Subject: Air gripper for our stock range

Hello,

We supply machine builders from stock and need a pneumatic two-finger parallel gripper with a round body, for robot wrists and slides. We expect to sell 3,000 a year. Customers grip parts from outside and from inside, so both directions matter.

Each finger should travel a nominal 10 mm and grip with 750 N at 0.5 MPa, measured 50 mm above its seat. The payload is 5 kg, held by friction. A stroke may take 0.3 s at most, at up to 30 cycles a minute, and the gripper should last five million cycles. The machine supplies filtered, unlubricated air at 0.2 to 0.6 MPa. The gripper works indoors, dry, at -10 to 60 °C.

Air fittings apart, it must stay inside a 125 mm circle closed and a 145 mm circle open, be no taller than 95 mm without fingers, and weigh at most 2.2 kg.

It has to suit equipment our customers already own:
- Mounting plates have a 72 mm spigot, 2.5 mm high, and a 6 mm dowel on a 95 mm circle, square to the finger line. M8 screws come either from behind, two on that same circle on the finger line, or from the front, two on a 91 mm circle, 32 degrees off the line.
- Fingers straddle a 16 mm wide seat, with two M8 screws 22 mm apart and a 4 mm cross key midway.
- Magnetic position switches sit in holders for a channel 15 mm deep and 12.6 mm wide behind a 10.4 mm mouth. Two are fitted.
- Fittings are R 1/8 to ISO 7-1, both on one side.

Seals must be replaceable with ordinary hand tools.

We assume you have what any maker of pneumatic equipment has: moulding, casting and extrusion suppliers, presses, machine tools, forges within reach, heat treatment, surface finishing and an assembly bench.

Regards,
Purchasing, automation components

**Design reasoning**

**What the grip asks for**

1. **Load cases.** The rating is 750 N a finger at 0.5 MPa. At 0.6 MPa that becomes 750 × 0.6/0.5 = 900 N. The ramps chosen below should give more, up to 890 × 0.6/0.5 = 1,068 N when opening, which is the strength case. It acts 50 mm above the finger seat, so the finger tries to tip its jaw in the guide. That tipping matters more than the payload: 5 kg weighs 49 N, while two fingers at 750 N and a friction of 0.1 hold 150 N.

2. **Air drives both directions.** Customers grip from inside as well as outside. A return spring would take force from one of the two grips, so the cylinder is double-acting with no spring.

**One piston, two jaws**

3. **A piston on the body's axis, with a wedge cam.** Two cylinders lying along the finger line would push the jaws directly. Each would need a bore of √(4 × 750/(π × 0.5)) = 44 mm before any friction, plus a rack and pinion to keep the jaws centred. Bell-cranks would need two more pivots and sliding ends. One cam with two opposite ramps drives and centres both jaws in one piece.

4. **Body 110 mm across, bore 70 mm.** The M8 threads on the 95 mm circle need metal outside them, and 110 mm leaves 3.5 mm. The switch channels are 15 mm deep, so their floors lie 40 mm from the axis. An 80 mm bore would break into them; 70 mm leaves a 5 mm wall. A 63 mm bore has 21% less closing area, and the force has no such reserve.

5. **Ramps at 30 degrees from the axis.** The closing area is π/4 × (70² − 20²) = 3,534 mm², which gives 1,767 N at 0.5 MPa. Without friction each jaw gets 1,767/2/tan 30° = 1,530 N. With play in the cam, 10 mm of jaw travel takes 17.8 mm of piston travel.
   - At 35 degrees the jaw force drops by 18%, and friction leaves about 725 N of the 750 N.
   - The piston's stroke is 3.1 mm longer than at 35 degrees. In a jaw 25.5 mm tall the closed cam would stand only about 1 mm deep; a jaw of 28.6 mm, in a body as much taller, keeps it 4 mm deep.

**Keeping a tipped jaw sliding**

6. **Plain T-slot guides.** With the jaw closed, the finger's force and the cam's pull are about 76 mm apart in height: 750 N × 76 mm = 57 N·m. The jaw's sole is 43 mm long, so the slot's floor must push back with at least 1.3 kN at the outer end. Friction there and on the ramps takes much of the 1,530 N. Feet 26.6 mm wide run in a 27 mm slot with 0.08 mm of vertical play. The slot's upper roots have R1.5, and its roof is relieved by 0.15 mm at the mouths, so a tipped jaw bears further in. The slot's lips are 10.6 mm thick: at 8.5 mm their roots would bear an estimated 139 MPa at 0.6 MPa, more than the anodised metal lasts.

7. **Hooked ribs, so the cam pulls as well as pushes.** Each end of the cam carries a T-rib 16 mm wide and 4.9 mm thick, in an undercut slot in the jaw. Closed, the two hook faces of a jaw overlap on 2 × 4.8 × 4/cos 30° = 44 mm². At 0.6 MPa the pair carries 1,060/sin 30° = 2,120 N, or 48 MPa. These faces are hardened and greased. Open, the cam pushes on the jaw's lips mostly above its feet: without friction 0.6 × 3,848/4/sin 30° = 1,154 N on each, 2.9 mm up a section of 4.8 × 5²/6 = 20 mm³, bends them with 167 MPa. C45 yields at 305 MPa or more even unhardened, but fatigue at the notched, chromed roots has to be worked out before release, and the lips thickened if they would not last.

8. **Steel for jaws and cam.** Both are C45, drop forged, milled, induction hardened and ground; of the ramps' sliding faces, only the jaws' hook faces stay as milled. With 6,000 jaws and 3,000 cams a year, dies pay and little metal is cut away. The jaws are chrome plated and the cam is blackened.

**Cylinder, stem and stops**

9. **The body is the cylinder.** It is turned from 6061-T6 bar, milled and hard anodised, which gives bore, stem guide and jaw slot a hard running face. An extruded profile would bring the switch channels with it, but the bore, recess, slot and pockets still need cutting. Die-casting alloys take hard anodising poorly.

10. **A long stem guide in little height.** The 19.94 mm stem runs in a land 9.3 mm long, in the dividing wall and a boss below it. The piston is dished around that boss, and its hub stands in a well in the cap. At −10 °C the aluminium closes on the steel by 20 × 11×10⁻⁶ × 30 = 0.007 mm, out of 0.035 mm of play after anodising.

11. **Stops on the axis.** The hub meets the cap when closed, and the dish floor meets the guide boss when open. The cam's head keeps 0.3 mm of clearance at both ends, so it never strikes the cover.

12. **Piston joint.** An M10 bolt at 24 N·m clamps with about 24/(0.2 × 0.010) = 12 kN, against a pull of 0.6 × 3,534 = 2,120 N. The piston and cap are turned 6061-T6, hard anodised.

13. **Cap held by a ring.** A DIN 472 ring for a 72 mm bore holds the cap against 0.6 × 3,848 = 2,310 N, or 7 MPa on the groove's shoulder of 346 mm² (6061-T6 yields at about 240), and leaves the base clear for the spigot. Two blind M5 threads let the cap be drawn out.

**Air, switches and dirt**

14. **Ports.** Both sit on one side, 47 degrees apart. They are tapped parallel, Rp 1/8, which takes the R 1/8 fitting. A 3 mm drilling leads from each into the bore, outside the seal's travel. At 71 mm/s the piston needs 3,848 × 71 = 273 cm³/s, or 39 m/s in the drilling. There are no hoses or wires inside.

15. **Switching.** A rubber magnet ring in the piston passes 5.5 mm from the channel floors.

16. **Cover.** A disc of 1 mm stainless steel, stamped, closes the top around the jaws. Dimples sink its screws flush.

**Making**

- Body: turn, hollow and bore; mill slot, pockets, channels and ports; hard anodise.
- Jaws and cam: forge, machine, harden, grind, finish.
- Piston and cap: turn from bar, hard anodise.
- Cover: blank, dimple, pierce, polish.
- Bought: retaining ring, M10×20 bolt, two M6×14 countersunk screws, magnet, three O-rings and a U-cup, all seals nitrile; two R 1/8 pilot-operated check valves with hand vents.

**Assembly**

1. Grease the running faces: lithium soap on bore, seals, stem and jaw slot; the same with MoS2 on lips and grooves. Fold the rod seal into its groove.
2. Slide in both jaws, leaving them 16 to 24 mm out.
3. Lower the cam from above until it rests on the jaws. Push each jaw in until it stops on its rib, then press the cam down; the jaws close.
4. Fit the cover; screws to 3 N·m with thread locker.
5. Dress the piston with seal, magnet and stem gasket, and push it in from below.
6. Tighten the M10 bolt with thread locker; the jaws keep the cam from turning.
7. Fit the cap with its gasket, then the retaining ring.
8. Cycle the unit and check leakage, stroke and force.
9. Pack it with its two check valves and the data sheet.

For service, shut off the air and empty both sides of the piston with the check valves' hand vents, then take the gripper off its plate, remove the ring and draw the cap. With the bolt out, the piston follows. The stem still fills the rod seal, so for that one the fingers and the cover come off too and the cam is pushed out through the top. Circlip pliers, 6 and 8 mm keys, a cross-head screwdriver and two M5 screws do it.

**Check against the request**

- Travel, nominal 10 mm: met, 17.8 × 0.5774 − 0.289 = 9.99 mm.
- Grip, 750 N: met by estimate, and to be tested. With a friction of 0.12, or 6.8 degrees, and 100 N lost in the seals, ramps at 35 degrees would give 725 N closing and 775 N opening. At 30 degrees, and with the longer lever of a jaw 3 mm taller, closing gives 725 × tan 41.8°/tan 36.8° × 73/76 = 832 N, and opening 890 N in the same way. It depends on good grease.
- Payload, 5 kg: met at 0.5 MPa and at rest; 2 × 832 × 0.1 = 166 N against 49 N. At 0.2 MPa the grip falls to 832 × 607/1,667 = 303 N, which holds only 61 N, so fast moves need the rated pressure. The data sheet lowers the payload with the grip: 5 kg from 0.5 MPa up, 3.9 kg at 0.4, 2.8 kg at 0.3 and 1.8 kg at 0.2 MPa. Whether the buyer needs 5 kg there too is still to be asked; it would take pads with more friction. It requires a pressure switch in the machine that keeps the robot from lifting with less than the load needs.
- Stroke time, 0.3 s: 17.8/71 = 0.25 s; to be tested at 30 cycles a minute.
- Five million cycles: to be tested. Besides the roots of the jaws' lips, the slot roots are the weak spot: an estimated 139 × 8.5/10.6 = 111 MPa at 0.6 MPa, where the anodised metal bears about 118 for ten million. This leaves out the thin walls behind the roots, 2.9 mm at the bolt pockets and 1 mm at the cover screws. Their stress must be calculated before release, and the pockets narrowed or the screws moved if it is too high. The piston's O-ring slides 5 million × 35.6 mm = 178 km; if it wears out sooner, a lip seal must replace it.
- Circles of 125 and 145 mm: met, 111 and 131 mm over the jaws' corners.
- Height, 95 mm: met, 91.7 mm.
- Mass, 2.2 kg: about 2.1 kg by the volume of its parts; to be weighed.
- Air and temperature: nitrile seals (about −30 to 100 °C) and plain guides with lithium grease (about −20 to 120 °C) suit them; to be tested at both ends.
- Plates, fingers, switches and fittings: met, with a 72 mm recess 3 mm deep, dowel and M8 threads on 95 mm, 9 mm holes on 91 mm at 32 degrees; 15.92 mm seats with M8 at 22 mm and a 4 mm key; two channels 15 mm deep, 12.6 mm wide, 10.4 mm at the mouth; two Rp 1/8 ports.
- Seals by hand tools: met, with those named above.

Three more points stay open. The grip is lost with the air and the part would drop, so a pilot-operated check valve sits on each port and is sold with the gripper. It has a hand vent, to empty the cylinder before the ring comes out, and its holding time has to be tested. The jaw slot has no boot. The brief says dry, not clean, so the buyer must be asked about dust; against it the slot needs wipers. Finger repeatability is not promised until it is measured, because the jaws have play in their guide.

The check valves come in the box and aren't in the model that follows. The gripper's release waits for the stress calculations named above and for the tests of its grip, its life and the valves' holding time.

design.py (build123d, millimetres) builds the pieces and their assembly, and ends with product, the parts list, where each made piece names the folder of its shop programs. Its other words: bodies: what moves as one, the first standing still; joins: how the copies of a body hold; joints: a tree, each at 0 in the pose drawn; flexible: thin and springy; stops: copies that meet at the end of a range; loops: pins that close a linkage; order: each copy with the way it comes from, and how far; show: about six seconds of the product at work; stands: false if it is held, hung or bolted down; mounted: what a wall, door or bench holds; along: threaded on before the wire is fixed; part_of: the larger machine; in_place: wound, tied or threaded where it sits; yearly: how many are made in a year; spec: the ratings, loads, sizes and flows of such a product; aside: pushed off its place meanwhile; drives: what moves each axis; tools: tool points with their payload.

FILE: design.py
"""Round-body two-finger pneumatic parallel gripper, 70 mm bore, with its jaws closed."""
from math import cos, pi, radians, sin, sqrt, tan

from build123d import *


# Body, outside
BODY_D, BODY_H = 110, 86.2
TOP_CHAMFER, CHAMFER, EDGE_BREAK = 3, 0.5, 0.2
SLOT_W, SLOT_Z = 16, 63.1                   # jaw slot: neck width, floor height
TEE_W, TEE_H = 27, 12.5
LIP_CHAMFER = 0.3                           # clears the root of the jaw's foot
TEE_ROOT_R = 1.5                            # at the roots of the slot's lips, against cracks
MOUTH_RELIEF = 0.15                         # a cocked jaw bears inside the slot, off the ends of its lips
POCKET_ANGLES = (-32, 148)                  # bolt pockets
POCKET_R, POCKET_W, POCKET_DEPTH = 45.5, 15.5, 18
POCKET_CHAMFER, POCKET_FILLET = 0.6, 0.5
THROUGH_HOLE = 9                            # for ISO 4762 M8 bolts
MOUNT_PCD, MOUNT_ANGLES = 95, (0, 180)
MOUNT_THREAD, MOUNT_DEPTH = 8, 16           # M8 from the base
PIN_D, PIN_DEPTH, PIN_ANGLE = 6, 6, 90      # for an ISO 8734 dowel

# Switch channels: a switch holder slides in from either end, and its screw jacks it against the lips
CHANNEL_ANGLES = (55, 125)                  # each keeps its section right down to the base
CHANNEL_MOUTH, CHANNEL_W = 10.4, 12.6
CHANNEL_FLOOR_R, CHANNEL_SHOULDER_R = 40, 47.3    # the shoulders slope in to the lips at 45 degrees

# Air ports, Rc 1/8 to ISO 7-1: angle round the body, height
PORTS = {"open": (-69, 16), "close": (-116, 51.1)}
PORT_THREAD, PORT_PITCH, SPOT_D, SPOT_R = 9.73, 0.907, 20, 53.8
# The 1:16 taper is tapped parallel (Rp 1/8), which takes the same R 1/8 fitting
PORT_DEPTH, PORT_DRILL = 8.5, 8.6
AIRWAY_D, AIRWAY_END_R = 3, 33

# Cylinder
BORE = 70                                   # leaves 5 of wall behind the switch channels
RECESS_D, RECESS_DEPTH = 72, 3              # H9 locating recess
RING_GROOVE_D, RING_GROOVE_W = 75, 2.65     # DIN 472 groove for a 72 bore
RING_MARGIN = 4.5                           # DIN 472 edge margin n
RING_T, RING_BACK, RING_LUG, RING_EYE, RING_GAP = 2.5, 6.4, 7.8, 3, 16
LEAD_IN, LEAD_IN_LENGTH = 0.5, 1.5          # for the seals
CEILING_GAP = 2.3                           # over the piston's rim when open
CAM_ROOM_D = 26
CAM_SLOT_L, CAM_SLOT_W, CAM_SLOT_R = 60, 17.2, 6     # clears the cam's head and holds its grease

# Cap
CAP_H, CAP_FLANGE, CAP_PLAY = 7.5, 2, 0.1
CAP_END_PLAY = 0.25                         # lets the retaining ring spring in
CAP_CORD, CAP_GROOVE_Z, CAP_GROOVE_W, CAP_GROOVE_D = 2, 3.5, 2.8, 66.8
CAP_BOSS_D = 50                             # its face is the floor of the locating recess
WELL_D, WELL_DEPTH = 28, 9                  # takes the piston's hub
PULLER_THREAD, PULLER_DEPTH, PULLER_PCD, PULLER_ANGLES = 5, 7, 39, (0, 180)   # to draw the cap

# Piston
PISTON_PLAY, HUB_D = 0.2, 26
RIM_Z, RIM_H = 10.5, 16                     # the broad land under the seal bears in the bore
DISH_D, DISH_DEPTH = 54, 8                  # takes the body's guide boss
SEAL_CORD, SEAL_GROOVE_Z, SEAL_GROOVE_W, SEAL_GROOVE_D = 3, 14.7, 3.6, 64.9
MAGNET_Z, MAGNET_H, MAGNET_ID, MAGNET_OD = 19.8, 5, 63, 69
MAGNET_GROOVE_W = MAGNET_H + 0.2
PILOT_DEPTH = 3                             # takes the cam's stem
GASKET_ID, GASKET_CORD, GASKET_SEAT_D, GASKET_SEAT_DEPTH = 11.5, 1.5, 14.6, 1.15
BOLT_D, BOLT_L, BOLT_HEAD, BOLT_KEY = 10, 20, 16, 8          # ISO 4762 M10
BOLT_HOLE, BOLT_BORE_D, BOLT_BORE_DEPTH = 10.5, 18, 10.5

# Stem guide: a boss under the dividing wall, with the rod seal at its end and one long bearing land above that.
# If one jaw alone takes the whole pull at 0.6 MPa, this land bears 16 to 27 MPa and the piston's up to 9.
GUIDE_BOSS_D = 32
STEM_D, STEM_PLAY, STEM_THREAD_DEPTH = 20, 0.06, 17.5        # anodising leaves 0.035 of this play
ROD_SEAL_D, ROD_SEAL_H, ROD_GROOVE_W, ROD_LAND = 26, 3, 3.5, 1.7

# Jaws; x is measured from the body's axis with the jaws closed
JAW_STROKE = 10
JAW_INNER, JAW_OUTER, JAW_H = 15.5, 54, 28.6
GUIDE_PLAY, FOOT_SIDE_PLAY = 0.08, 0.4
RELIEF_H, RELIEF_DEPTH = 1, 0.3             # run-out for the grinding wheel above the foot
KEY_W, KEY_DEPTH, KEY_CHAMFER = 4, 4, 0.3   # cross groove that locates a finger
ROOT_R = 0.5                                # in the inside corners of jaws and cam, against cracks
FINGER_THREAD, FINGER_PITCH = 8, 22
FINGER_DEPTH = 10
NOSE_X, NOSE_H = 1, 21.6                    # the step that runs under the cover

# Wedge: T-ribs on the cam run in slanted T-slots in the jaws' feet. The lips of a slot lie in the cam's grooves;
# their backs (the hook faces) close the jaw and their fronts open it. All four faces are hardened. The three that lie
# open are ground; the hook faces stay as finish-milled, and the lip's play takes up what they move in the quench.
RAMP_ANGLE, HOOK_X = 30, 17                 # from the axis; where the hook face leaves the sole
LIP_T, LIP_H, LIP_END_X, NECK_W = 5, 18.1, 10.5, 6.4
RIB_T, RIB_W = 5, 16
UNDERCUT_R = 1                              # at the roots of a jaw's lips, beside the rib, against cracks
RAMP_PLAY, RIB_GAP = 0.25, 0.5              # play of a lip in its groove; room for grease at back and web
STEM_RELIEF_R = 1                           # round run-out under the head
HEAD_D, HEAD_H, HEAD_GAP = 52, 10, 0.3      # the gap is left at both ends of the stroke

# Cover
COVER_D, SEAT_D = 63, 63.8
COVER_GAP, COVER_END_GAP = 0.4, 0.7         # beside a jaw, and in front of it when closed
COVER_T, COVER_CORNER = 1, 0.5
DIMPLE_DEPTH, SCREW_HOLE = 2.2, 7.4         # two dimples sink the screws flush, and nest in the body
SCREW_ANGLES, SCREW_PCD = (-45, 135), 49.5
SCREW_D, SCREW_HEAD, SCREW_HEAD_H = 6, 11, 3    # DIN 965 M6
CROSS_RECESS = (6.8, 1.1, 3.2)              # span, width of a wing, depth
SCREW_L, SCREW_DEPTH = 14, 15

# Metric coarse threads: pitch, tap drill
THREADS = {5: (0.8, 4.2), 6: (1, 5), 8: (1.25, 6.8), 10: (1.5, 8.5)}
DRILL_POINT, RUN_OUT = 140, 2.2             # point angle; pitches drilled past a thread

# Ratings
RATED_MPA, TOP_MPA = 0.5, 0.6
GRIP_N, GRIP_POINT = 750, 50                # each jaw at the rated pressure, so far above its pads

# Sizes that follow
BODY_R = BODY_D / 2
WEDGE_RATIO = tan(radians(RAMP_ANGLE))
LOST_MOTION = RAMP_PLAY / cos(radians(RAMP_ANGLE))
PISTON_STROKE = round((JAW_STROKE + LOST_MOTION) / WEDGE_RATIO, 1)
CAP_Z = RING_MARGIN + RING_T
CAP_BOSS_H = CAP_Z - RECESS_DEPTH
SHOULDER_Z = CAP_Z + CAP_FLANGE + CAP_END_PLAY
PISTON_Z, PISTON_H = CAP_Z + CAP_H - WELL_DEPTH, RIM_Z + RIM_H
DISH_Z = PISTON_H - DISH_DEPTH
GUIDE_BOSS_Z = PISTON_Z + DISH_Z + PISTON_STROKE
CEILING_Z = PISTON_Z + PISTON_H + PISTON_STROKE + CEILING_GAP
ROD_GROOVE_Z = GUIDE_BOSS_Z + ROD_LAND
PILOT_Z = DISH_Z - PILOT_DEPTH
SEAT_Z = BODY_H - COVER_T
CAM_Z = PISTON_Z + PILOT_Z
CAM_H = SEAT_Z - HEAD_GAP - PISTON_STROKE - CAM_Z
STEM_L = CAM_H - HEAD_H
CAM_ROOM_Z = CAM_Z + STEM_L - HEAD_GAP
POCKET_Z = BODY_H - POCKET_DEPTH
SCREW_RIM = SCREW_HEAD_H - (SCREW_HEAD - SCREW_D) / 2
DIMPLE_D = SCREW_HEAD + 2 * SCREW_RIM
SINK_D = DIMPLE_D + 2 * COVER_T * (sqrt(2) - 1)
NOTCH_X, NOTCH_W = JAW_INNER - COVER_END_GAP, SLOT_W + 2 * COVER_GAP
JAW_W, FOOT_W, FOOT_H = SLOT_W - GUIDE_PLAY, TEE_W - FOOT_SIDE_PLAY, TEE_H - GUIDE_PLAY
FOOT_CHAMFER = TEE_ROOT_R - FOOT_SIDE_PLAY / 2      # clears the roots of the slot's lips
KEY_X = (JAW_INNER + JAW_OUTER) / 2
FINGER_XS = (KEY_X - FINGER_PITCH / 2, KEY_X + FINGER_PITCH / 2)
CAM_RAMP_Z = SLOT_Z - CAM_Z
UNDERCUT_T, UNDERCUT_W, WEB_W = RIB_T + RIB_GAP, RIB_W + 2 * UNDERCUT_R, NECK_W - 2 * RIB_GAP
ENTRY_OUT = (CAM_RAMP_Z + LIP_H - STEM_L) * WEDGE_RATIO     # a jaw stands so far out as the rib enters its slot

ON_BASE = (Align.CENTER, Align.CENTER, Align.MIN)
FROM_LEFT, FROM_RIGHT = (Align.MIN, Align.CENTER), (Align.MAX, Align.CENTER)
FROM_BELOW = (Align.CENTER, Align.MIN)


def polar(r, angle, z=0):
    return (r * cos(radians(angle)), r * sin(radians(angle)), z)


def drill_depth(depth, pitch):
    """Depth of a tap drill's full diameter under a thread."""
    return depth + RUN_OUT * pitch


def point_length(d):
    return d / 2 / tan(radians(DRILL_POINT / 2))


def groove(outer_d, root_d, z, width):
    """Profile points of a groove, going up."""
    return [(outer_d / 2, z), (root_d / 2, z), (root_d / 2, z + width), (outer_d / 2, z + width)]


def turned(profile):
    """A solid of revolution about Z from (r, z) points."""
    with BuildPart(mode=Mode.PRIVATE) as solid:
        with BuildSketch(Plane.XZ):
            Polygon(*profile, align=None)
        revolve(axis=Axis.Z)
    return solid.part


def drilled_hole(d, depth):
    """A blind hole down from z = 0, with the drill's point."""
    return turned([(0, 0), (0, -depth - point_length(d)), (d / 2, -depth), (d / 2, 0)])


def tapped_hole(d, depth, pitch, drill):
    """A blind tapped hole down from z = 0, with its chamfer and tap drill."""
    floor = -drill_depth(depth, pitch)
    return turned([(0, 0), (0, floor - point_length(drill)), (drill / 2, floor), (drill / 2, -depth),
                   (d / 2, -depth), (d / 2, -EDGE_BREAK), (d / 2 + EDGE_BREAK, 0)])


def ramp_plane(z):
    """Square to the right-hand ramp, for a sole at z: x points out of the jaw's hook face, z up the slope."""
    a = radians(RAMP_ANGLE)
    return Plane((HOOK_X, 0, z), x_dir=(cos(a), 0, sin(a)), z_dir=(-sin(a), 0, cos(a)))


def cam_ramp_x(offset, z):
    """On the cam: x at height z of the face that lies offset outward of the right-hand jaw's hook face."""
    return HOOK_X + (CAM_RAMP_Z - z) * WEDGE_RATIO + offset / cos(radians(RAMP_ANGLE))


def groove_mouth():
    """The (x, z) corners of the lead-in where a groove of the cam leaves the underside of its head."""
    inner = cam_ramp_x(-LIP_T - RAMP_PLAY / 2, STEM_L + 2 * CHAMFER)
    return [(inner, STEM_L), (cam_ramp_x(RAMP_PLAY / 2, STEM_L) + CHAMFER, STEM_L),
            (cam_ramp_x(RAMP_PLAY / 2, STEM_L + CHAMFER), STEM_L + CHAMFER), (inner, STEM_L + 2 * CHAMFER)]


def switch_channel():
    """The section of a switch channel that opens toward +X."""
    side = [(CHANNEL_FLOOR_R, CHANNEL_W / 2), (CHANNEL_SHOULDER_R, CHANNEL_W / 2),
            (CHANNEL_SHOULDER_R + (CHANNEL_W - CHANNEL_MOUTH) / 2, CHANNEL_MOUTH / 2), (BODY_D, CHANNEL_MOUTH / 2)]
    with BuildSketch(mode=Mode.PRIVATE) as channel:
        Polygon(*[(x, -y) for x, y in side], *side[::-1], align=None)
    return channel.sketch


def pocket_flare_x():
    """Where a bolt pocket's wall turns into the chamfer of its upright edge."""
    return sqrt(BODY_R ** 2 - (POCKET_W / 2 + POCKET_CHAMFER) ** 2) - POCKET_CHAMFER


def pocket_slope():
    """Under the body's top chamfer: where the chamfers of a bolt pocket's sloped edges begin."""
    return Plane((pocket_flare_x(), 0, BODY_H - TOP_CHAMFER - POCKET_CHAMFER / 2), x_dir=(0, 1, 0), z_dir=(1, 0, 1))


def bolt_pocket():
    """The room of a bolt pocket that opens toward +X, with all its edges broken."""
    half, flare, reach = POCKET_W / 2, pocket_flare_x(), TOP_CHAMFER
    with BuildPart(mode=Mode.PRIVATE) as pocket:
        with BuildSketch(Plane.XY.offset(POCKET_Z)):
            with BuildLine():
                Polyline((POCKET_R, -half), (flare, -half), (flare + reach, -half - reach),
                         (flare + reach, half + reach), (flare, half), (POCKET_R, half))
                ThreePointArc((POCKET_R, half), (POCKET_R - half, 0), (POCKET_R, -half))
            make_face()
        extrude(amount=POCKET_DEPTH)
        fillet(pocket.edges().group_by(Axis.Z)[0], POCKET_FILLET)
        # top edge
        with BuildSketch(Plane.XY.offset(BODY_H - POCKET_CHAMFER)):
            SlotCenterPoint((BODY_R, 0), (POCKET_R, 0), POCKET_W)
        extrude(amount=2 * POCKET_CHAMFER, taper=-45)
        # edges that run down the body's top chamfer
        with BuildSketch(pocket_slope()):
            Rectangle(POCKET_W, 4 * TOP_CHAMFER)
        extrude(amount=reach, taper=-45)
    return pocket.part


def mouth_relief():
    """The room that raises the roof of the T-slot at a mouth, with the slot's own root radius; z = 0 is the roof."""
    with BuildPart(mode=Mode.PRIVATE) as relief:
        with BuildSketch(Plane.XY.offset(MOUTH_RELIEF)):
            Circle(TEE_W / 2)
        extrude(amount=-TEE_H / 2)
        fillet(relief.edges().group_by(Axis.Z)[-1], TEE_ROOT_R)
    return relief.part


def cylinder_profile():
    """The body's inside from the base up to the ceiling of the bore, and down the guide boss."""
    boss = GUIDE_BOSS_D / 2
    return [(RECESS_D / 2 + CHAMFER, 0), (RECESS_D / 2, CHAMFER),
            *groove(RECESS_D, RING_GROOVE_D, RING_MARGIN, RING_GROOVE_W),
            (RECESS_D / 2, SHOULDER_Z), (BORE / 2 + LEAD_IN, SHOULDER_Z),
            (BORE / 2, SHOULDER_Z + LEAD_IN_LENGTH), (BORE / 2, CEILING_Z), (boss, CEILING_Z), (boss, GUIDE_BOSS_Z)]


def make_body():
    channel, pocket, relief = switch_channel(), bolt_pocket(), mouth_relief()
    port = tapped_hole(PORT_THREAD, PORT_DEPTH, PORT_PITCH, PORT_DRILL)
    airway = drilled_hole(AIRWAY_D, SPOT_R - AIRWAY_END_R)
    screw_hole = tapped_hole(SCREW_D, SCREW_DEPTH, *THREADS[SCREW_D])
    mount_hole = tapped_hole(MOUNT_THREAD, MOUNT_DEPTH, *THREADS[MOUNT_THREAD])
    pin_hole = drilled_hole(PIN_D, PIN_DEPTH + CHAMFER)
    with BuildPart() as body:
        # turned shape: recess, cylinder, stem guide with its seal groove, cam room, cover seat
        with BuildSketch(Plane.XZ):
            Polygon(*cylinder_profile(),
                    (STEM_D / 2 + CHAMFER, GUIDE_BOSS_Z), (STEM_D / 2, GUIDE_BOSS_Z + CHAMFER),
                    *groove(STEM_D, ROD_SEAL_D, ROD_GROOVE_Z, ROD_GROOVE_W),
                    (STEM_D / 2, CAM_ROOM_Z - CHAMFER), (STEM_D / 2 + CHAMFER, CAM_ROOM_Z),
                    (CAM_ROOM_D / 2, CAM_ROOM_Z), (CAM_ROOM_D / 2, SEAT_Z), (SEAT_D / 2, SEAT_Z),
                    (SEAT_D / 2, BODY_H - EDGE_BREAK), (SEAT_D / 2 + EDGE_BREAK, BODY_H),
                    (BODY_R - TOP_CHAMFER, BODY_H), (BODY_R, BODY_H - TOP_CHAMFER),
                    (BODY_R, CHAMFER), (BODY_R - CHAMFER, 0), align=None)
        revolve(axis=Axis.Z)
        # T-slot for the jaws
        with BuildSketch(Plane.YZ) as slot:
            with Locations((0, SLOT_Z)):
                Rectangle(SLOT_W, JAW_H, align=FROM_BELOW)
                Rectangle(TEE_W, TEE_H, align=FROM_BELOW)
            chamfer(slot.vertices().group_by(Axis.Y)[1].sort_by(Axis.X)[1:3], LIP_CHAMFER)
            fillet(slot.vertices().group_by(Axis.Y)[1].sort_by(Axis.X)[::3], TEE_ROOT_R)
        extrude(amount=BODY_D, both=True, mode=Mode.SUBTRACT)
        with Locations((BODY_R, 0, SLOT_Z + TEE_H), (-BODY_R, 0, SLOT_Z + TEE_H)):
            add(relief, mode=Mode.SUBTRACT)
        # slot for the cam's head, with a lead-in
        with BuildSketch(Plane.XY.offset(CAM_ROOM_Z)):
            RectangleRounded(CAM_SLOT_L, CAM_SLOT_W, CAM_SLOT_R)
        extrude(amount=SEAT_Z - CAM_ROOM_Z, mode=Mode.SUBTRACT)
        with BuildSketch(Plane.XY.offset(SEAT_Z - CHAMFER)):
            RectangleRounded(CAM_SLOT_L, CAM_SLOT_W, CAM_SLOT_R)
        extrude(amount=2 * CHAMFER, taper=-45, mode=Mode.SUBTRACT)
        # switch channels
        with BuildSketch(), Locations(*[Rot(0, 0, a) for a in CHANNEL_ANGLES]):
            add(channel)
        extrude(amount=BODY_H, mode=Mode.SUBTRACT)
        # bolt pockets, through holes and mounting threads
        with Locations(*[Rot(0, 0, a) for a in POCKET_ANGLES]):
            add(pocket, mode=Mode.SUBTRACT)
        with Locations(*[polar(POCKET_R, a) for a in POCKET_ANGLES]):
            Cylinder(THROUGH_HOLE / 2, BODY_H, align=ON_BASE, mode=Mode.SUBTRACT)
            Cone(THROUGH_HOLE / 2 + CHAMFER, THROUGH_HOLE / 2, CHAMFER, align=ON_BASE, mode=Mode.SUBTRACT)
            with Locations((0, 0, POCKET_Z - CHAMFER)):
                Cone(THROUGH_HOLE / 2, THROUGH_HOLE / 2 + CHAMFER, CHAMFER, align=ON_BASE, mode=Mode.SUBTRACT)
        with Locations(*[polar(MOUNT_PCD / 2, a) for a in MOUNT_ANGLES]):
            add(mount_hole, rotation=(180, 0, 0), mode=Mode.SUBTRACT)
        # dowel hole in the base
        with Locations(polar(MOUNT_PCD / 2, PIN_ANGLE)):
            add(pin_hole, rotation=(180, 0, 0), mode=Mode.SUBTRACT)
            Cone(PIN_D / 2 + CHAMFER, PIN_D / 2, CHAMFER, align=ON_BASE, mode=Mode.SUBTRACT)
        # cover screws, with countersinks for the cover's dimples
        with Locations(*[polar(SCREW_PCD / 2, a, SEAT_Z) for a in SCREW_ANGLES]):
            add(screw_hole, mode=Mode.SUBTRACT)
            CounterSinkHole(SCREW_D / 2, SINK_D / 2, SCREW_DEPTH, counter_sink_angle=90)
        # spot-faced ports, each with a drilling into the bore beyond the piston seal's travel
        with Locations(*[Plane(polar(SPOT_R, a, z), z_dir=polar(1, a)) for a, z in PORTS.values()]):
            Cylinder(SPOT_D / 2, SPOT_D, align=ON_BASE, mode=Mode.SUBTRACT)
            add(port, mode=Mode.SUBTRACT)
            add(airway, mode=Mode.SUBTRACT)
    return body.part


def make_jaw():
    finger_hole = tapped_hole(FINGER_THREAD, FINGER_DEPTH, *THREADS[FINGER_THREAD])
    with BuildPart() as jaw:
        # T-section
        with BuildSketch(Plane.YZ.offset(NOSE_X)) as section:
            Rectangle(FOOT_W, FOOT_H, align=FROM_BELOW)
            chamfer(section.vertices().group_by(Axis.Y)[0], CHAMFER)
            chamfer(section.vertices().group_by(Axis.Y)[-1], FOOT_CHAMFER)
            Rectangle(JAW_W, JAW_H, align=FROM_BELOW)
            with Locations((JAW_W / 2, FOOT_H), (-JAW_W / 2, FOOT_H)):
                Rectangle(2 * RELIEF_DEPTH, RELIEF_H, align=FROM_BELOW, mode=Mode.SUBTRACT)
        extrude(amount=JAW_OUTER - NOSE_X)
        # steps under the cover, and the finger's key groove
        with Locations((JAW_INNER, 0, NOSE_H), (LIP_END_X, 0, LIP_H)):
            Box(JAW_INNER, TEE_W, JAW_H, align=(Align.MAX, Align.CENTER, Align.MIN), mode=Mode.SUBTRACT)
        with Locations((KEY_X, 0, JAW_H - KEY_DEPTH)):
            Box(KEY_W, TEE_W, KEY_DEPTH, align=ON_BASE, mode=Mode.SUBTRACT)
        chamfer(jaw.edges().filter_by(Axis.Y).group_by(Axis.Z)[-1].sort_by(Axis.X)[1:3], KEY_CHAMFER)
        roots = [(JAW_INNER, 0, NOSE_H), *[(KEY_X + way * KEY_W / 2, 0, JAW_H - KEY_DEPTH) for way in (1, -1)]]
        fillet([jaw.edges().sort_by_distance(root)[0] for root in roots], ROOT_R)
        # lead-in for the body's slot
        with BuildSketch(Plane.XY.offset(FOOT_H)), Locations((NOSE_X, JAW_W / 2), (NOSE_X, -JAW_W / 2)):
            RegularPolygon(CHAMFER, 4)
        extrude(amount=NOSE_H, mode=Mode.SUBTRACT)
        # slanted end with its undercut slot
        with BuildSketch(ramp_plane(0)):
            RectangleRounded(UNDERCUT_T, UNDERCUT_W, UNDERCUT_R, align=FROM_LEFT)
            Rectangle(LIP_T, NECK_W, align=FROM_RIGHT)
            with Locations((-LIP_T, 0)):
                Rectangle(JAW_H, TEE_W, align=FROM_RIGHT)
        extrude(amount=JAW_OUTER, both=True, mode=Mode.SUBTRACT)
        # lead-in for the web of the cam's rib
        with BuildSketch(Plane.YZ), Locations((0, LIP_H)):
            RegularPolygon(NECK_W / 2 + CHAMFER, 4)
        extrude(amount=LIP_END_X, mode=Mode.SUBTRACT)
        with Locations(*[(x, 0, JAW_H) for x in FINGER_XS]):
            add(finger_hole, mode=Mode.SUBTRACT)
    return jaw.part


def make_wedge_cam():
    r = (STEM_D - STEM_PLAY) / 2
    bolt_hole = tapped_hole(BOLT_D, STEM_THREAD_DEPTH, *THREADS[BOLT_D])
    with BuildPart() as cam:
        # turned blank: stem with a lead-in for the rod seal, round relief, head
        relief_r, relief_z = r - RELIEF_DEPTH + STEM_RELIEF_R, STEM_L - STEM_RELIEF_R
        with BuildSketch(Plane.XZ):
            Polygon((0, 0), (r - LEAD_IN, 0), (r, LEAD_IN_LENGTH), (r, relief_z), (relief_r, STEM_L),
                    (HEAD_D / 2, STEM_L), (HEAD_D / 2, CAM_H), (0, CAM_H), align=None)
            with Locations((relief_r, relief_z)):
                Circle(STEM_RELIEF_R, mode=Mode.SUBTRACT)
        revolve(axis=Axis.Z)
        # sides of the head
        with BuildSketch(Plane.XY.offset(relief_z)):
            Rectangle(BORE, BORE)
            Rectangle(BORE, RIB_W, mode=Mode.SUBTRACT)
        extrude(amount=CAM_H, mode=Mode.SUBTRACT)
        # at each end the rib's slanted back, and two grooves for a jaw's lips, flared where these enter
        for angle in (0, 180):
            with BuildSketch(Plane(Rot(0, 0, angle) * ramp_plane(CAM_RAMP_Z).location)):
                with Locations((RIB_T, 0)):
                    Rectangle(HEAD_H, TEE_W, align=FROM_LEFT)
                with Locations((-LIP_T / 2, 0)), GridLocations(0, WEB_W + RIB_W, 1, 2):
                    RectangleRounded(LIP_T + RAMP_PLAY, RIB_W, ROOT_R)
            extrude(amount=HEAD_D, both=True, mode=Mode.SUBTRACT)
        for way in (1, -1):
            with BuildSketch(Plane.XZ.offset(way * (WEB_W / 2 + EDGE_BREAK))):
                Polygon(*groove_mouth(), align=None)
                mirror(about=Plane.YZ)
            extrude(amount=RIB_W, dir=(0, -way, 0), mode=Mode.SUBTRACT)
        add(bolt_hole, rotation=(180, 0, 0), mode=Mode.SUBTRACT)
    return cam.part


def make_piston():
    d, hub, dish = BORE - PISTON_PLAY, HUB_D / 2, DISH_D / 2
    seat = PILOT_Z - GASKET_SEAT_DEPTH
    with BuildPart() as piston:
        with BuildSketch(Plane.XZ):
            Polygon((BOLT_BORE_D / 2 + CHAMFER, 0), (hub - CHAMFER, 0), (hub, CHAMFER), (hub, RIM_Z),
                    # rim with the grooves for seal and magnet
                    (d / 2 - CHAMFER, RIM_Z), (d / 2, RIM_Z + CHAMFER),
                    *groove(d, SEAL_GROOVE_D, SEAL_GROOVE_Z, SEAL_GROOVE_W),
                    *groove(d, MAGNET_ID, MAGNET_Z, MAGNET_GROOVE_W),
                    (d / 2, PISTON_H - CHAMFER), (d / 2 - CHAMFER, PISTON_H),
                    (dish + CHAMFER, PISTON_H), (dish, PISTON_H - CHAMFER), (dish, DISH_Z),
                    # pilot for the stem, gasket seat, bolt hole and counterbore
                    (STEM_D / 2 + CHAMFER, DISH_Z), (STEM_D / 2, DISH_Z - CHAMFER), (STEM_D / 2, PILOT_Z),
                    (GASKET_SEAT_D / 2, PILOT_Z), (GASKET_SEAT_D / 2, seat), (BOLT_HOLE / 2, seat),
                    (BOLT_HOLE / 2, BOLT_BORE_DEPTH), (BOLT_BORE_D / 2, BOLT_BORE_DEPTH), (BOLT_BORE_D / 2, CHAMFER),
                    align=None)
        revolve(axis=Axis.Z)
    return piston.part


def make_cap():
    flange, d, boss, well = (RECESS_D - 2 * CAP_PLAY) / 2, BORE - CAP_PLAY, CAP_BOSS_D / 2, WELL_D / 2
    puller_hole = tapped_hole(PULLER_THREAD, PULLER_DEPTH, *THREADS[PULLER_THREAD])
    with BuildPart() as cap:
        with BuildSketch(Plane.XZ):
            Polygon((0, -CAP_BOSS_H), (boss - CHAMFER, -CAP_BOSS_H), (boss, CHAMFER - CAP_BOSS_H), (boss, 0),
                    # flange, and spigot with the gasket's groove
                    (flange - EDGE_BREAK, 0), (flange, EDGE_BREAK), (flange, CAP_FLANGE), (d / 2, CAP_FLANGE),
                    *groove(d, CAP_GROOVE_D, CAP_GROOVE_Z, CAP_GROOVE_W),
                    (d / 2, CAP_H - CHAMFER), (d / 2 - CHAMFER, CAP_H),
                    # well
                    (well + CHAMFER, CAP_H), (well, CAP_H - CHAMFER), (well, CAP_H - WELL_DEPTH),
                    (0, CAP_H - WELL_DEPTH), align=None)
        revolve(axis=Axis.Z)
        with Locations(*[polar(PULLER_PCD / 2, a, -CAP_BOSS_H) for a in PULLER_ANGLES]):
            add(puller_hole, rotation=(180, 0, 0), mode=Mode.SUBTRACT)
    return cap.part


def dimple(mouth_d):
    """The 90 degree cone of one of the cover's dimples, down from z = 0."""
    return turned([(0, 0), (0, -DIMPLE_DEPTH), (mouth_d / 2 - DIMPLE_DEPTH, -DIMPLE_DEPTH), (mouth_d / 2, 0)])


def make_cover():
    underside = dimple(SINK_D)
    with BuildPart() as cover:
        with BuildSketch():
            Circle(COVER_D / 2)
            with PolarLocations(NOTCH_X, 2):
                RectangleRounded(COVER_D, NOTCH_W, COVER_CORNER, align=FROM_LEFT, mode=Mode.SUBTRACT)
        extrude(amount=COVER_T)
        with Locations(*[polar(SCREW_PCD / 2, a) for a in SCREW_ANGLES]):
            add(underside)
            with Locations((0, 0, COVER_T)):
                CounterSinkHole(SCREW_HOLE / 2, DIMPLE_D / 2, counter_sink_angle=90)
    return cover.part


def make_cover_screw():
    """DIN 965 countersunk screw with a size 3 cross recess; the origin is the top of its head."""
    r, (span, wing, depth) = SCREW_D / 2, CROSS_RECESS
    with BuildPart() as screw:
        with BuildSketch(Plane.XZ):
            Polygon((0, 0), (0, -SCREW_L), (r - CHAMFER, -SCREW_L), (r, CHAMFER - SCREW_L),
                    (r, -SCREW_HEAD_H), (SCREW_HEAD / 2, -SCREW_RIM), (SCREW_HEAD / 2, -EDGE_BREAK),
                    (SCREW_HEAD / 2 - EDGE_BREAK, 0), align=None)
        revolve(axis=Axis.Z)
        with BuildSketch(Plane.XZ, Plane.YZ):
            Polygon((-span / 2, 0), (-wing, -depth), (wing, -depth), (span / 2, 0), align=None)
        extrude(amount=wing / 2, both=True, mode=Mode.SUBTRACT)
        with BuildSketch():
            RegularPolygon(span / 4, 4)
        extrude(amount=-depth, taper=10, mode=Mode.SUBTRACT)
    return screw.part


def make_piston_bolt():
    with BuildPart() as bolt:
        Cylinder(BOLT_HEAD / 2, BOLT_D, align=ON_BASE)
        Cylinder(BOLT_D / 2, BOLT_L, align=(Align.CENTER, Align.CENTER, Align.MAX))
        rims = bolt.edges().filter_by(GeomType.CIRCLE).sort_by(Axis.Z)
        chamfer([rims[0], rims[-1]], CHAMFER)
        with BuildSketch(Plane.XY.offset(BOLT_D)):
            RegularPolygon(BOLT_KEY / 2, 6, major_radius=False)
        extrude(amount=-BOLT_D / 2, mode=Mode.SUBTRACT)
    return bolt.part


def make_retaining_ring():
    """DIN 472 internal ring as it sits in its groove; it narrows toward the two lugs."""
    r = RING_GROOVE_D / 2
    eye_y = (RING_GAP + RING_LUG) / 2
    eye_x = sqrt((r - RING_LUG / 2 - EDGE_BREAK) ** 2 - eye_y ** 2)
    with BuildPart() as ring:
        with BuildSketch():
            Circle(r)
            with Locations((RING_BACK / 4, 0)):
                Circle(r - 3 * RING_BACK / 4, mode=Mode.SUBTRACT)
            Rectangle(RING_GROOVE_D, 2 * eye_y, align=FROM_LEFT, mode=Mode.SUBTRACT)
            with Locations((eye_x, eye_y), (eye_x, -eye_y)):
                Circle(RING_LUG / 2)
                Circle(RING_EYE / 2, mode=Mode.SUBTRACT)
        extrude(amount=RING_T)
    return ring.part


def make_magnet():
    with BuildPart() as magnet:
        Cylinder(MAGNET_OD / 2, MAGNET_H, align=ON_BASE)
        Hole(MAGNET_ID / 2)
    return magnet.part


def make_rod_seal():
    """U-cup with its lips toward the cylinder; they press on the stem and on the groove's root."""
    inner, outer, lip, press = STEM_D / 2, ROD_SEAL_D / 2, 0.9, 0.25
    middle = (inner + outer) / 2
    with BuildPart() as seal:
        with BuildSketch(Plane.XZ):
            Polygon((inner - press, 0), (inner - press + lip, 0), (middle - press, ROD_SEAL_H / 2),
                    (middle + press, ROD_SEAL_H / 2), (outer + press - lip, 0), (outer + press, 0),
                    (outer, ROD_SEAL_H / 2), (outer, ROD_SEAL_H), (inner, ROD_SEAL_H), (inner, ROD_SEAL_H / 2),
                    align=None)
        revolve(axis=Axis.Z)
    return seal.part


def o_ring(bore, cord):
    # free size; once fitted it is stretched and squeezed into its groove
    with BuildPart() as ring:
        Torus((bore + cord) / 2, cord / 2)
    return ring.part


def make_piston_seal():
    return o_ring(BORE - 2 * SEAL_CORD, SEAL_CORD)


def make_cap_gasket():
    return o_ring(BORE - 2 * CAP_CORD, CAP_CORD)


def make_stem_gasket():
    return o_ring(GASKET_ID, GASKET_CORD)


if __name__ == "__main__":
    jaw, cover_screw = make_jaw(), make_cover_screw()
    assembly = Compound(children=[
        Location((0, 0, 0)) * make_body(),  # Body-1
        Location((0, 0, SLOT_Z)) * jaw,  # Jaw-1
        Location((0, 0, SLOT_Z), (0, 0, 180)) * jaw,  # Jaw-2
        Location((0, 0, CAM_Z)) * make_wedge_cam(),  # Wedge cam-1
        Location((0, 0, PISTON_Z)) * make_piston(),  # Piston-1
        Location((0, 0, PISTON_Z + BOLT_BORE_DEPTH), (180, 0, 0)) * make_piston_bolt(),  # Piston bolt-1
        Location((0, 0, PISTON_Z + MAGNET_Z)) * make_magnet(),  # Magnet-1
        Location((0, 0, PISTON_Z + SEAL_GROOVE_Z + SEAL_GROOVE_W / 2)) * make_piston_seal(),  # Piston seal-1
        Location((0, 0, CAM_Z - GASKET_SEAT_DEPTH / 2)) * make_stem_gasket(),  # Stem gasket-1
        Location((0, 0, ROD_GROOVE_Z + ROD_GROOVE_W - ROD_SEAL_H)) * make_rod_seal(),  # Rod seal-1
        Location((0, 0, CAP_Z)) * make_cap(),  # Cap-1
        Location((0, 0, CAP_Z + CAP_GROOVE_Z + CAP_GROOVE_W / 2)) * make_cap_gasket(),  # Cap gasket-1
        Location((0, 0, RING_MARGIN)) * make_retaining_ring(),  # Retaining ring-1
        Location((0, 0, SEAT_Z)) * make_cover(),  # Cover-1
        *[Location(polar(SCREW_PCD / 2, a, BODY_H), (0, 0, -20)) * cover_screw for a in SCREW_ANGLES],  # Cover screw
    ])

UP, DOWN = [0, 0, 1], [0, 0, -1]
ROD_SIDE_AREA = pi / 4 * (BORE ** 2 - STEM_D ** 2)
RAMP = ramp_plane(SLOT_Z)
RIB_AT = RAMP.from_local_coords((RIB_T / 2, 0, RIB_T / 4))
SIDES = (("right jaw", "Jaw-1", 1), ("left jaw", "Jaw-2", -1))

product = {
    "name": "Two-finger pneumatic parallel gripper, 70 mm bore",
    "yearly": 3000,  # a stock catalogue item for machine builders
    "pieces": {
        "Body": {"folder": "body", "material": "aluminium 6061-T6", "finish": "anodised aluminium"},
        "Jaw": {"folder": "jaw", "material": "steel C45", "finish": "chrome"},
        "Wedge cam": {"folder": "wedge_cam", "material": "steel C45", "finish": "blackened steel"},
        "Piston": {"folder": "piston", "material": "aluminium 6061-T6", "finish": "anodised aluminium"},
        "Cap": {"folder": "cap", "material": "aluminium 6061-T6", "finish": "anodised aluminium"},
        "Cover": {"folder": "cover", "material": "stainless steel 304", "finish": "polished stainless steel"},
        "Cover screw": {"bought": f"DIN 965 M{SCREW_D}x{SCREW_L} cross-recessed countersunk screw",
                        "material": "steel", "finish": "chrome",
                        "threads": [{"male": True, "d": SCREW_D, "pitch": THREADS[SCREW_D][0],
                                     "from": [0, 0, -SCREW_HEAD_H], "to": [0, 0, -SCREW_L]}]},
        "Piston bolt": {"bought": f"ISO4762 M{BOLT_D}x{BOLT_L}", "material": "steel", "finish": "nickel"},
        "Retaining ring": {"bought": f"DIN 472 internal circlip {RECESS_D}x{RING_T}", "material": "spring steel",
                           "finish": "nickel", "flexible": True},
        "Magnet": {"bought": f"slit rubber magnet ring {MAGNET_OD}x{MAGNET_ID}x{MAGNET_H}", "material": "rubber",
                   "finish": "black rubber", "grams": 11},
        "Piston seal": {"bought": f"ORING {BORE - 2 * SEAL_CORD}x{SEAL_CORD}", "material": "rubber NBR"},
        "Cap gasket": {"bought": f"ORING {BORE - 2 * CAP_CORD}x{CAP_CORD}", "material": "rubber NBR"},
        "Stem gasket": {"bought": f"ORING {GASKET_ID}x{GASKET_CORD}", "material": "rubber NBR"},
        "Rod seal": {"bought": f"NBR U-cup lip seal {STEM_D}x{ROD_SEAL_D}x{ROD_SEAL_H}", "material": "rubber NBR",
                     "finish": "black rubber"},
    },
    "bodies": {
        "body": ["Body-1"],
        "piston": ["Piston-1", "Wedge cam-1", "Piston bolt-1", "Magnet-1", "Piston seal-1", "Stem gasket-1"],
        **{name: [copy] for name, copy, _ in SIDES},
    },
    "joins": [
        # closed with pliers, the ring springs out into its groove
        ["Retaining ring-1", "Body-1", "snap"],
        # the threads carry the load; the glue is medium-strength thread locker
        ["Piston bolt-1", "Wedge cam-1", "glue"],
        ["Cover screw-1", "Body-1", "glue"],
        ["Cover screw-2", "Body-1", "glue"],
    ],
    "joints": [
        {"name": "piston", "type": "slide", "on": "body", "moves": "piston", "at": [0, 0, PISTON_Z + RIM_Z],
         "axis": UP, "range": [0, PISTON_STROKE]},
        # the wedge's lost motion comes off this range, which leaves JAW_STROKE
        *[{"name": name, "type": "slide", "on": "body", "moves": name, "at": [way * KEY_X, 0, SLOT_Z + TEE_H / 2],
           "axis": [way, 0, 0], "range": [0, PISTON_STROKE * WEDGE_RATIO]} for name, _, way in SIDES],
    ],
    "loops": [{"type": "slot", "between": [name, "piston"], "at": [way * RIB_AT.X, 0, RIB_AT.Z], "axis": [0, 1, 0],
               "along": [way * RAMP.z_dir.X, 0, RAMP.z_dir.Z]} for name, _, way in SIDES],
    "stops": [{"joint": "piston", "at": 0, "between": ["Piston-1", "Cap-1"]},
              {"joint": "piston", "at": PISTON_STROKE, "between": ["Piston-1", "Body-1"]}],
    # Supply: air at 0.2 to 0.6 MPa from the host's five-port valve. The lower port opens, the upper closes.
    # There is no electric part; the host's switches sense the magnet from the channels.
    "drives": [{"joint": "piston", "by": ["Body-1", "Piston-1"], "rated": round(RATED_MPA * ROD_SIDE_AREA),
                "peak": round(TOP_MPA * ROD_SIDE_AREA), "speed": 71}],
    # the load hangs between the user's two fingers, half on each jaw
    "tools": [{"on": "Jaw-1", "at": [KEY_X, 0, SLOT_Z + JAW_H], "payload_kg": 5}],
    # Grease: lithium soap, NLGI 2, on bore, seals, stem and T-slot; the same with MoS2 on lips and grooves,
    # and 3 g of it in the cam's slot, where the ribs dip at each closing.
    "order": [
        {"put": ["Body-1"]},
        # folded to pass the rod bore, it opens in its groove
        {"put": ["Rod seal-1"], "from": DOWN, "travel": 60},
        *[{"put": [copy], "from": [way, 0, 0], "travel": 60} for _, copy, way in SIDES],
        # With the jaws anywhere from 16 to 24 out, the stem enters its guide, the body's slot clocks the head, and the
        # head comes to rest on the lips. Each jaw is pushed in until it stops on the back of its rib, which sets its
        # lips under the flared grooves. The cam is then pressed down, and draws both jaws shut.
        {"put": ["Wedge cam-1"], "from": UP, "travel": 67,
         "aside": {copy: [way * ENTRY_OUT, 0, 0] for _, copy, way in SIDES}},
        {"put": ["Cover-1"], "from": UP, "travel": 20},
        {"put": ["Cover screw-1", "Cover screw-2"], "from": UP, "travel": 25},  # 3 N m
        {"group": "piston", "steps": [
            {"put": ["Piston-1"]},
            {"put": ["Piston seal-1"], "from": DOWN, "travel": 15},
            {"put": ["Magnet-1"], "in_place": "opened"},
            {"put": ["Stem gasket-1"], "from": UP, "travel": 10}]},
        {"put": ["@piston"], "from": DOWN, "travel": 45},
        {"put": ["Piston bolt-1"], "from": DOWN, "travel": 50},  # 24 N m; the jaws keep the cam from turning
        {"group": "cap", "steps": [
            {"put": ["Cap-1"]},
            {"put": ["Cap gasket-1"], "from": UP, "travel": 10}]},
        {"put": ["@cap"], "from": DOWN, "travel": 20},
        {"put": ["Retaining ring-1"], "from": DOWN, "travel": 15},
    ],
    "show": [{"move": {"piston": PISTON_STROKE}, "seconds": 1.2},
             {"move": {"piston": PISTON_STROKE / 4}, "seconds": 1.2},
             {"move": {"piston": PISTON_STROKE / 4}, "seconds": 1},
             {"move": {"piston": PISTON_STROKE}, "seconds": 1.2},
             {"move": {"piston": 0}, "seconds": 1.4}],
    # Bolted by its base to a robot's wrist: by the two M8 threads, or by M8 bolts through the pockets. The recess
    # centres it and a dowel clocks it.
    "stands": False,
    "mounted": ["Body-1"],
    "part_of": "industrial robot",
    "spec": {
        "size": [BODY_D, BODY_D, SLOT_Z + JAW_H],
        "grams": 2100,
        "mates": [["Body-1", "Rc1/8"], ["Body-1", f"M{MOUNT_THREAD}"], ["Jaw-1", f"M{FINGER_THREAD}"]],
        "work": [{"drive": "piston", "by": "fluid", "out": name, "travel": JAW_STROKE, "newtons": GRIP_N,
                  "rated": round(RATED_MPA * ROD_SIDE_AREA)} for name, _, _ in SIDES],
        "loads": [{"in": "Body-1", "bar": 10 * TOP_MPA},
                  *[{"on": copy, "newtons": round(GRIP_N * TOP_MPA / RATED_MPA), "way": [way, 0, 0],
                     "at": [way * KEY_X, 0, SLOT_Z + JAW_H + GRIP_POINT]} for _, copy, way in SIDES]],
        "flows": [{"of": "air", "bar": 10 * TOP_MPA, "in": polar(SPOT_R - PORT_DEPTH / 2, a, z),
                   "out": polar(HUB_D, a, z)} for a, z in PORTS.values()],
    },
}
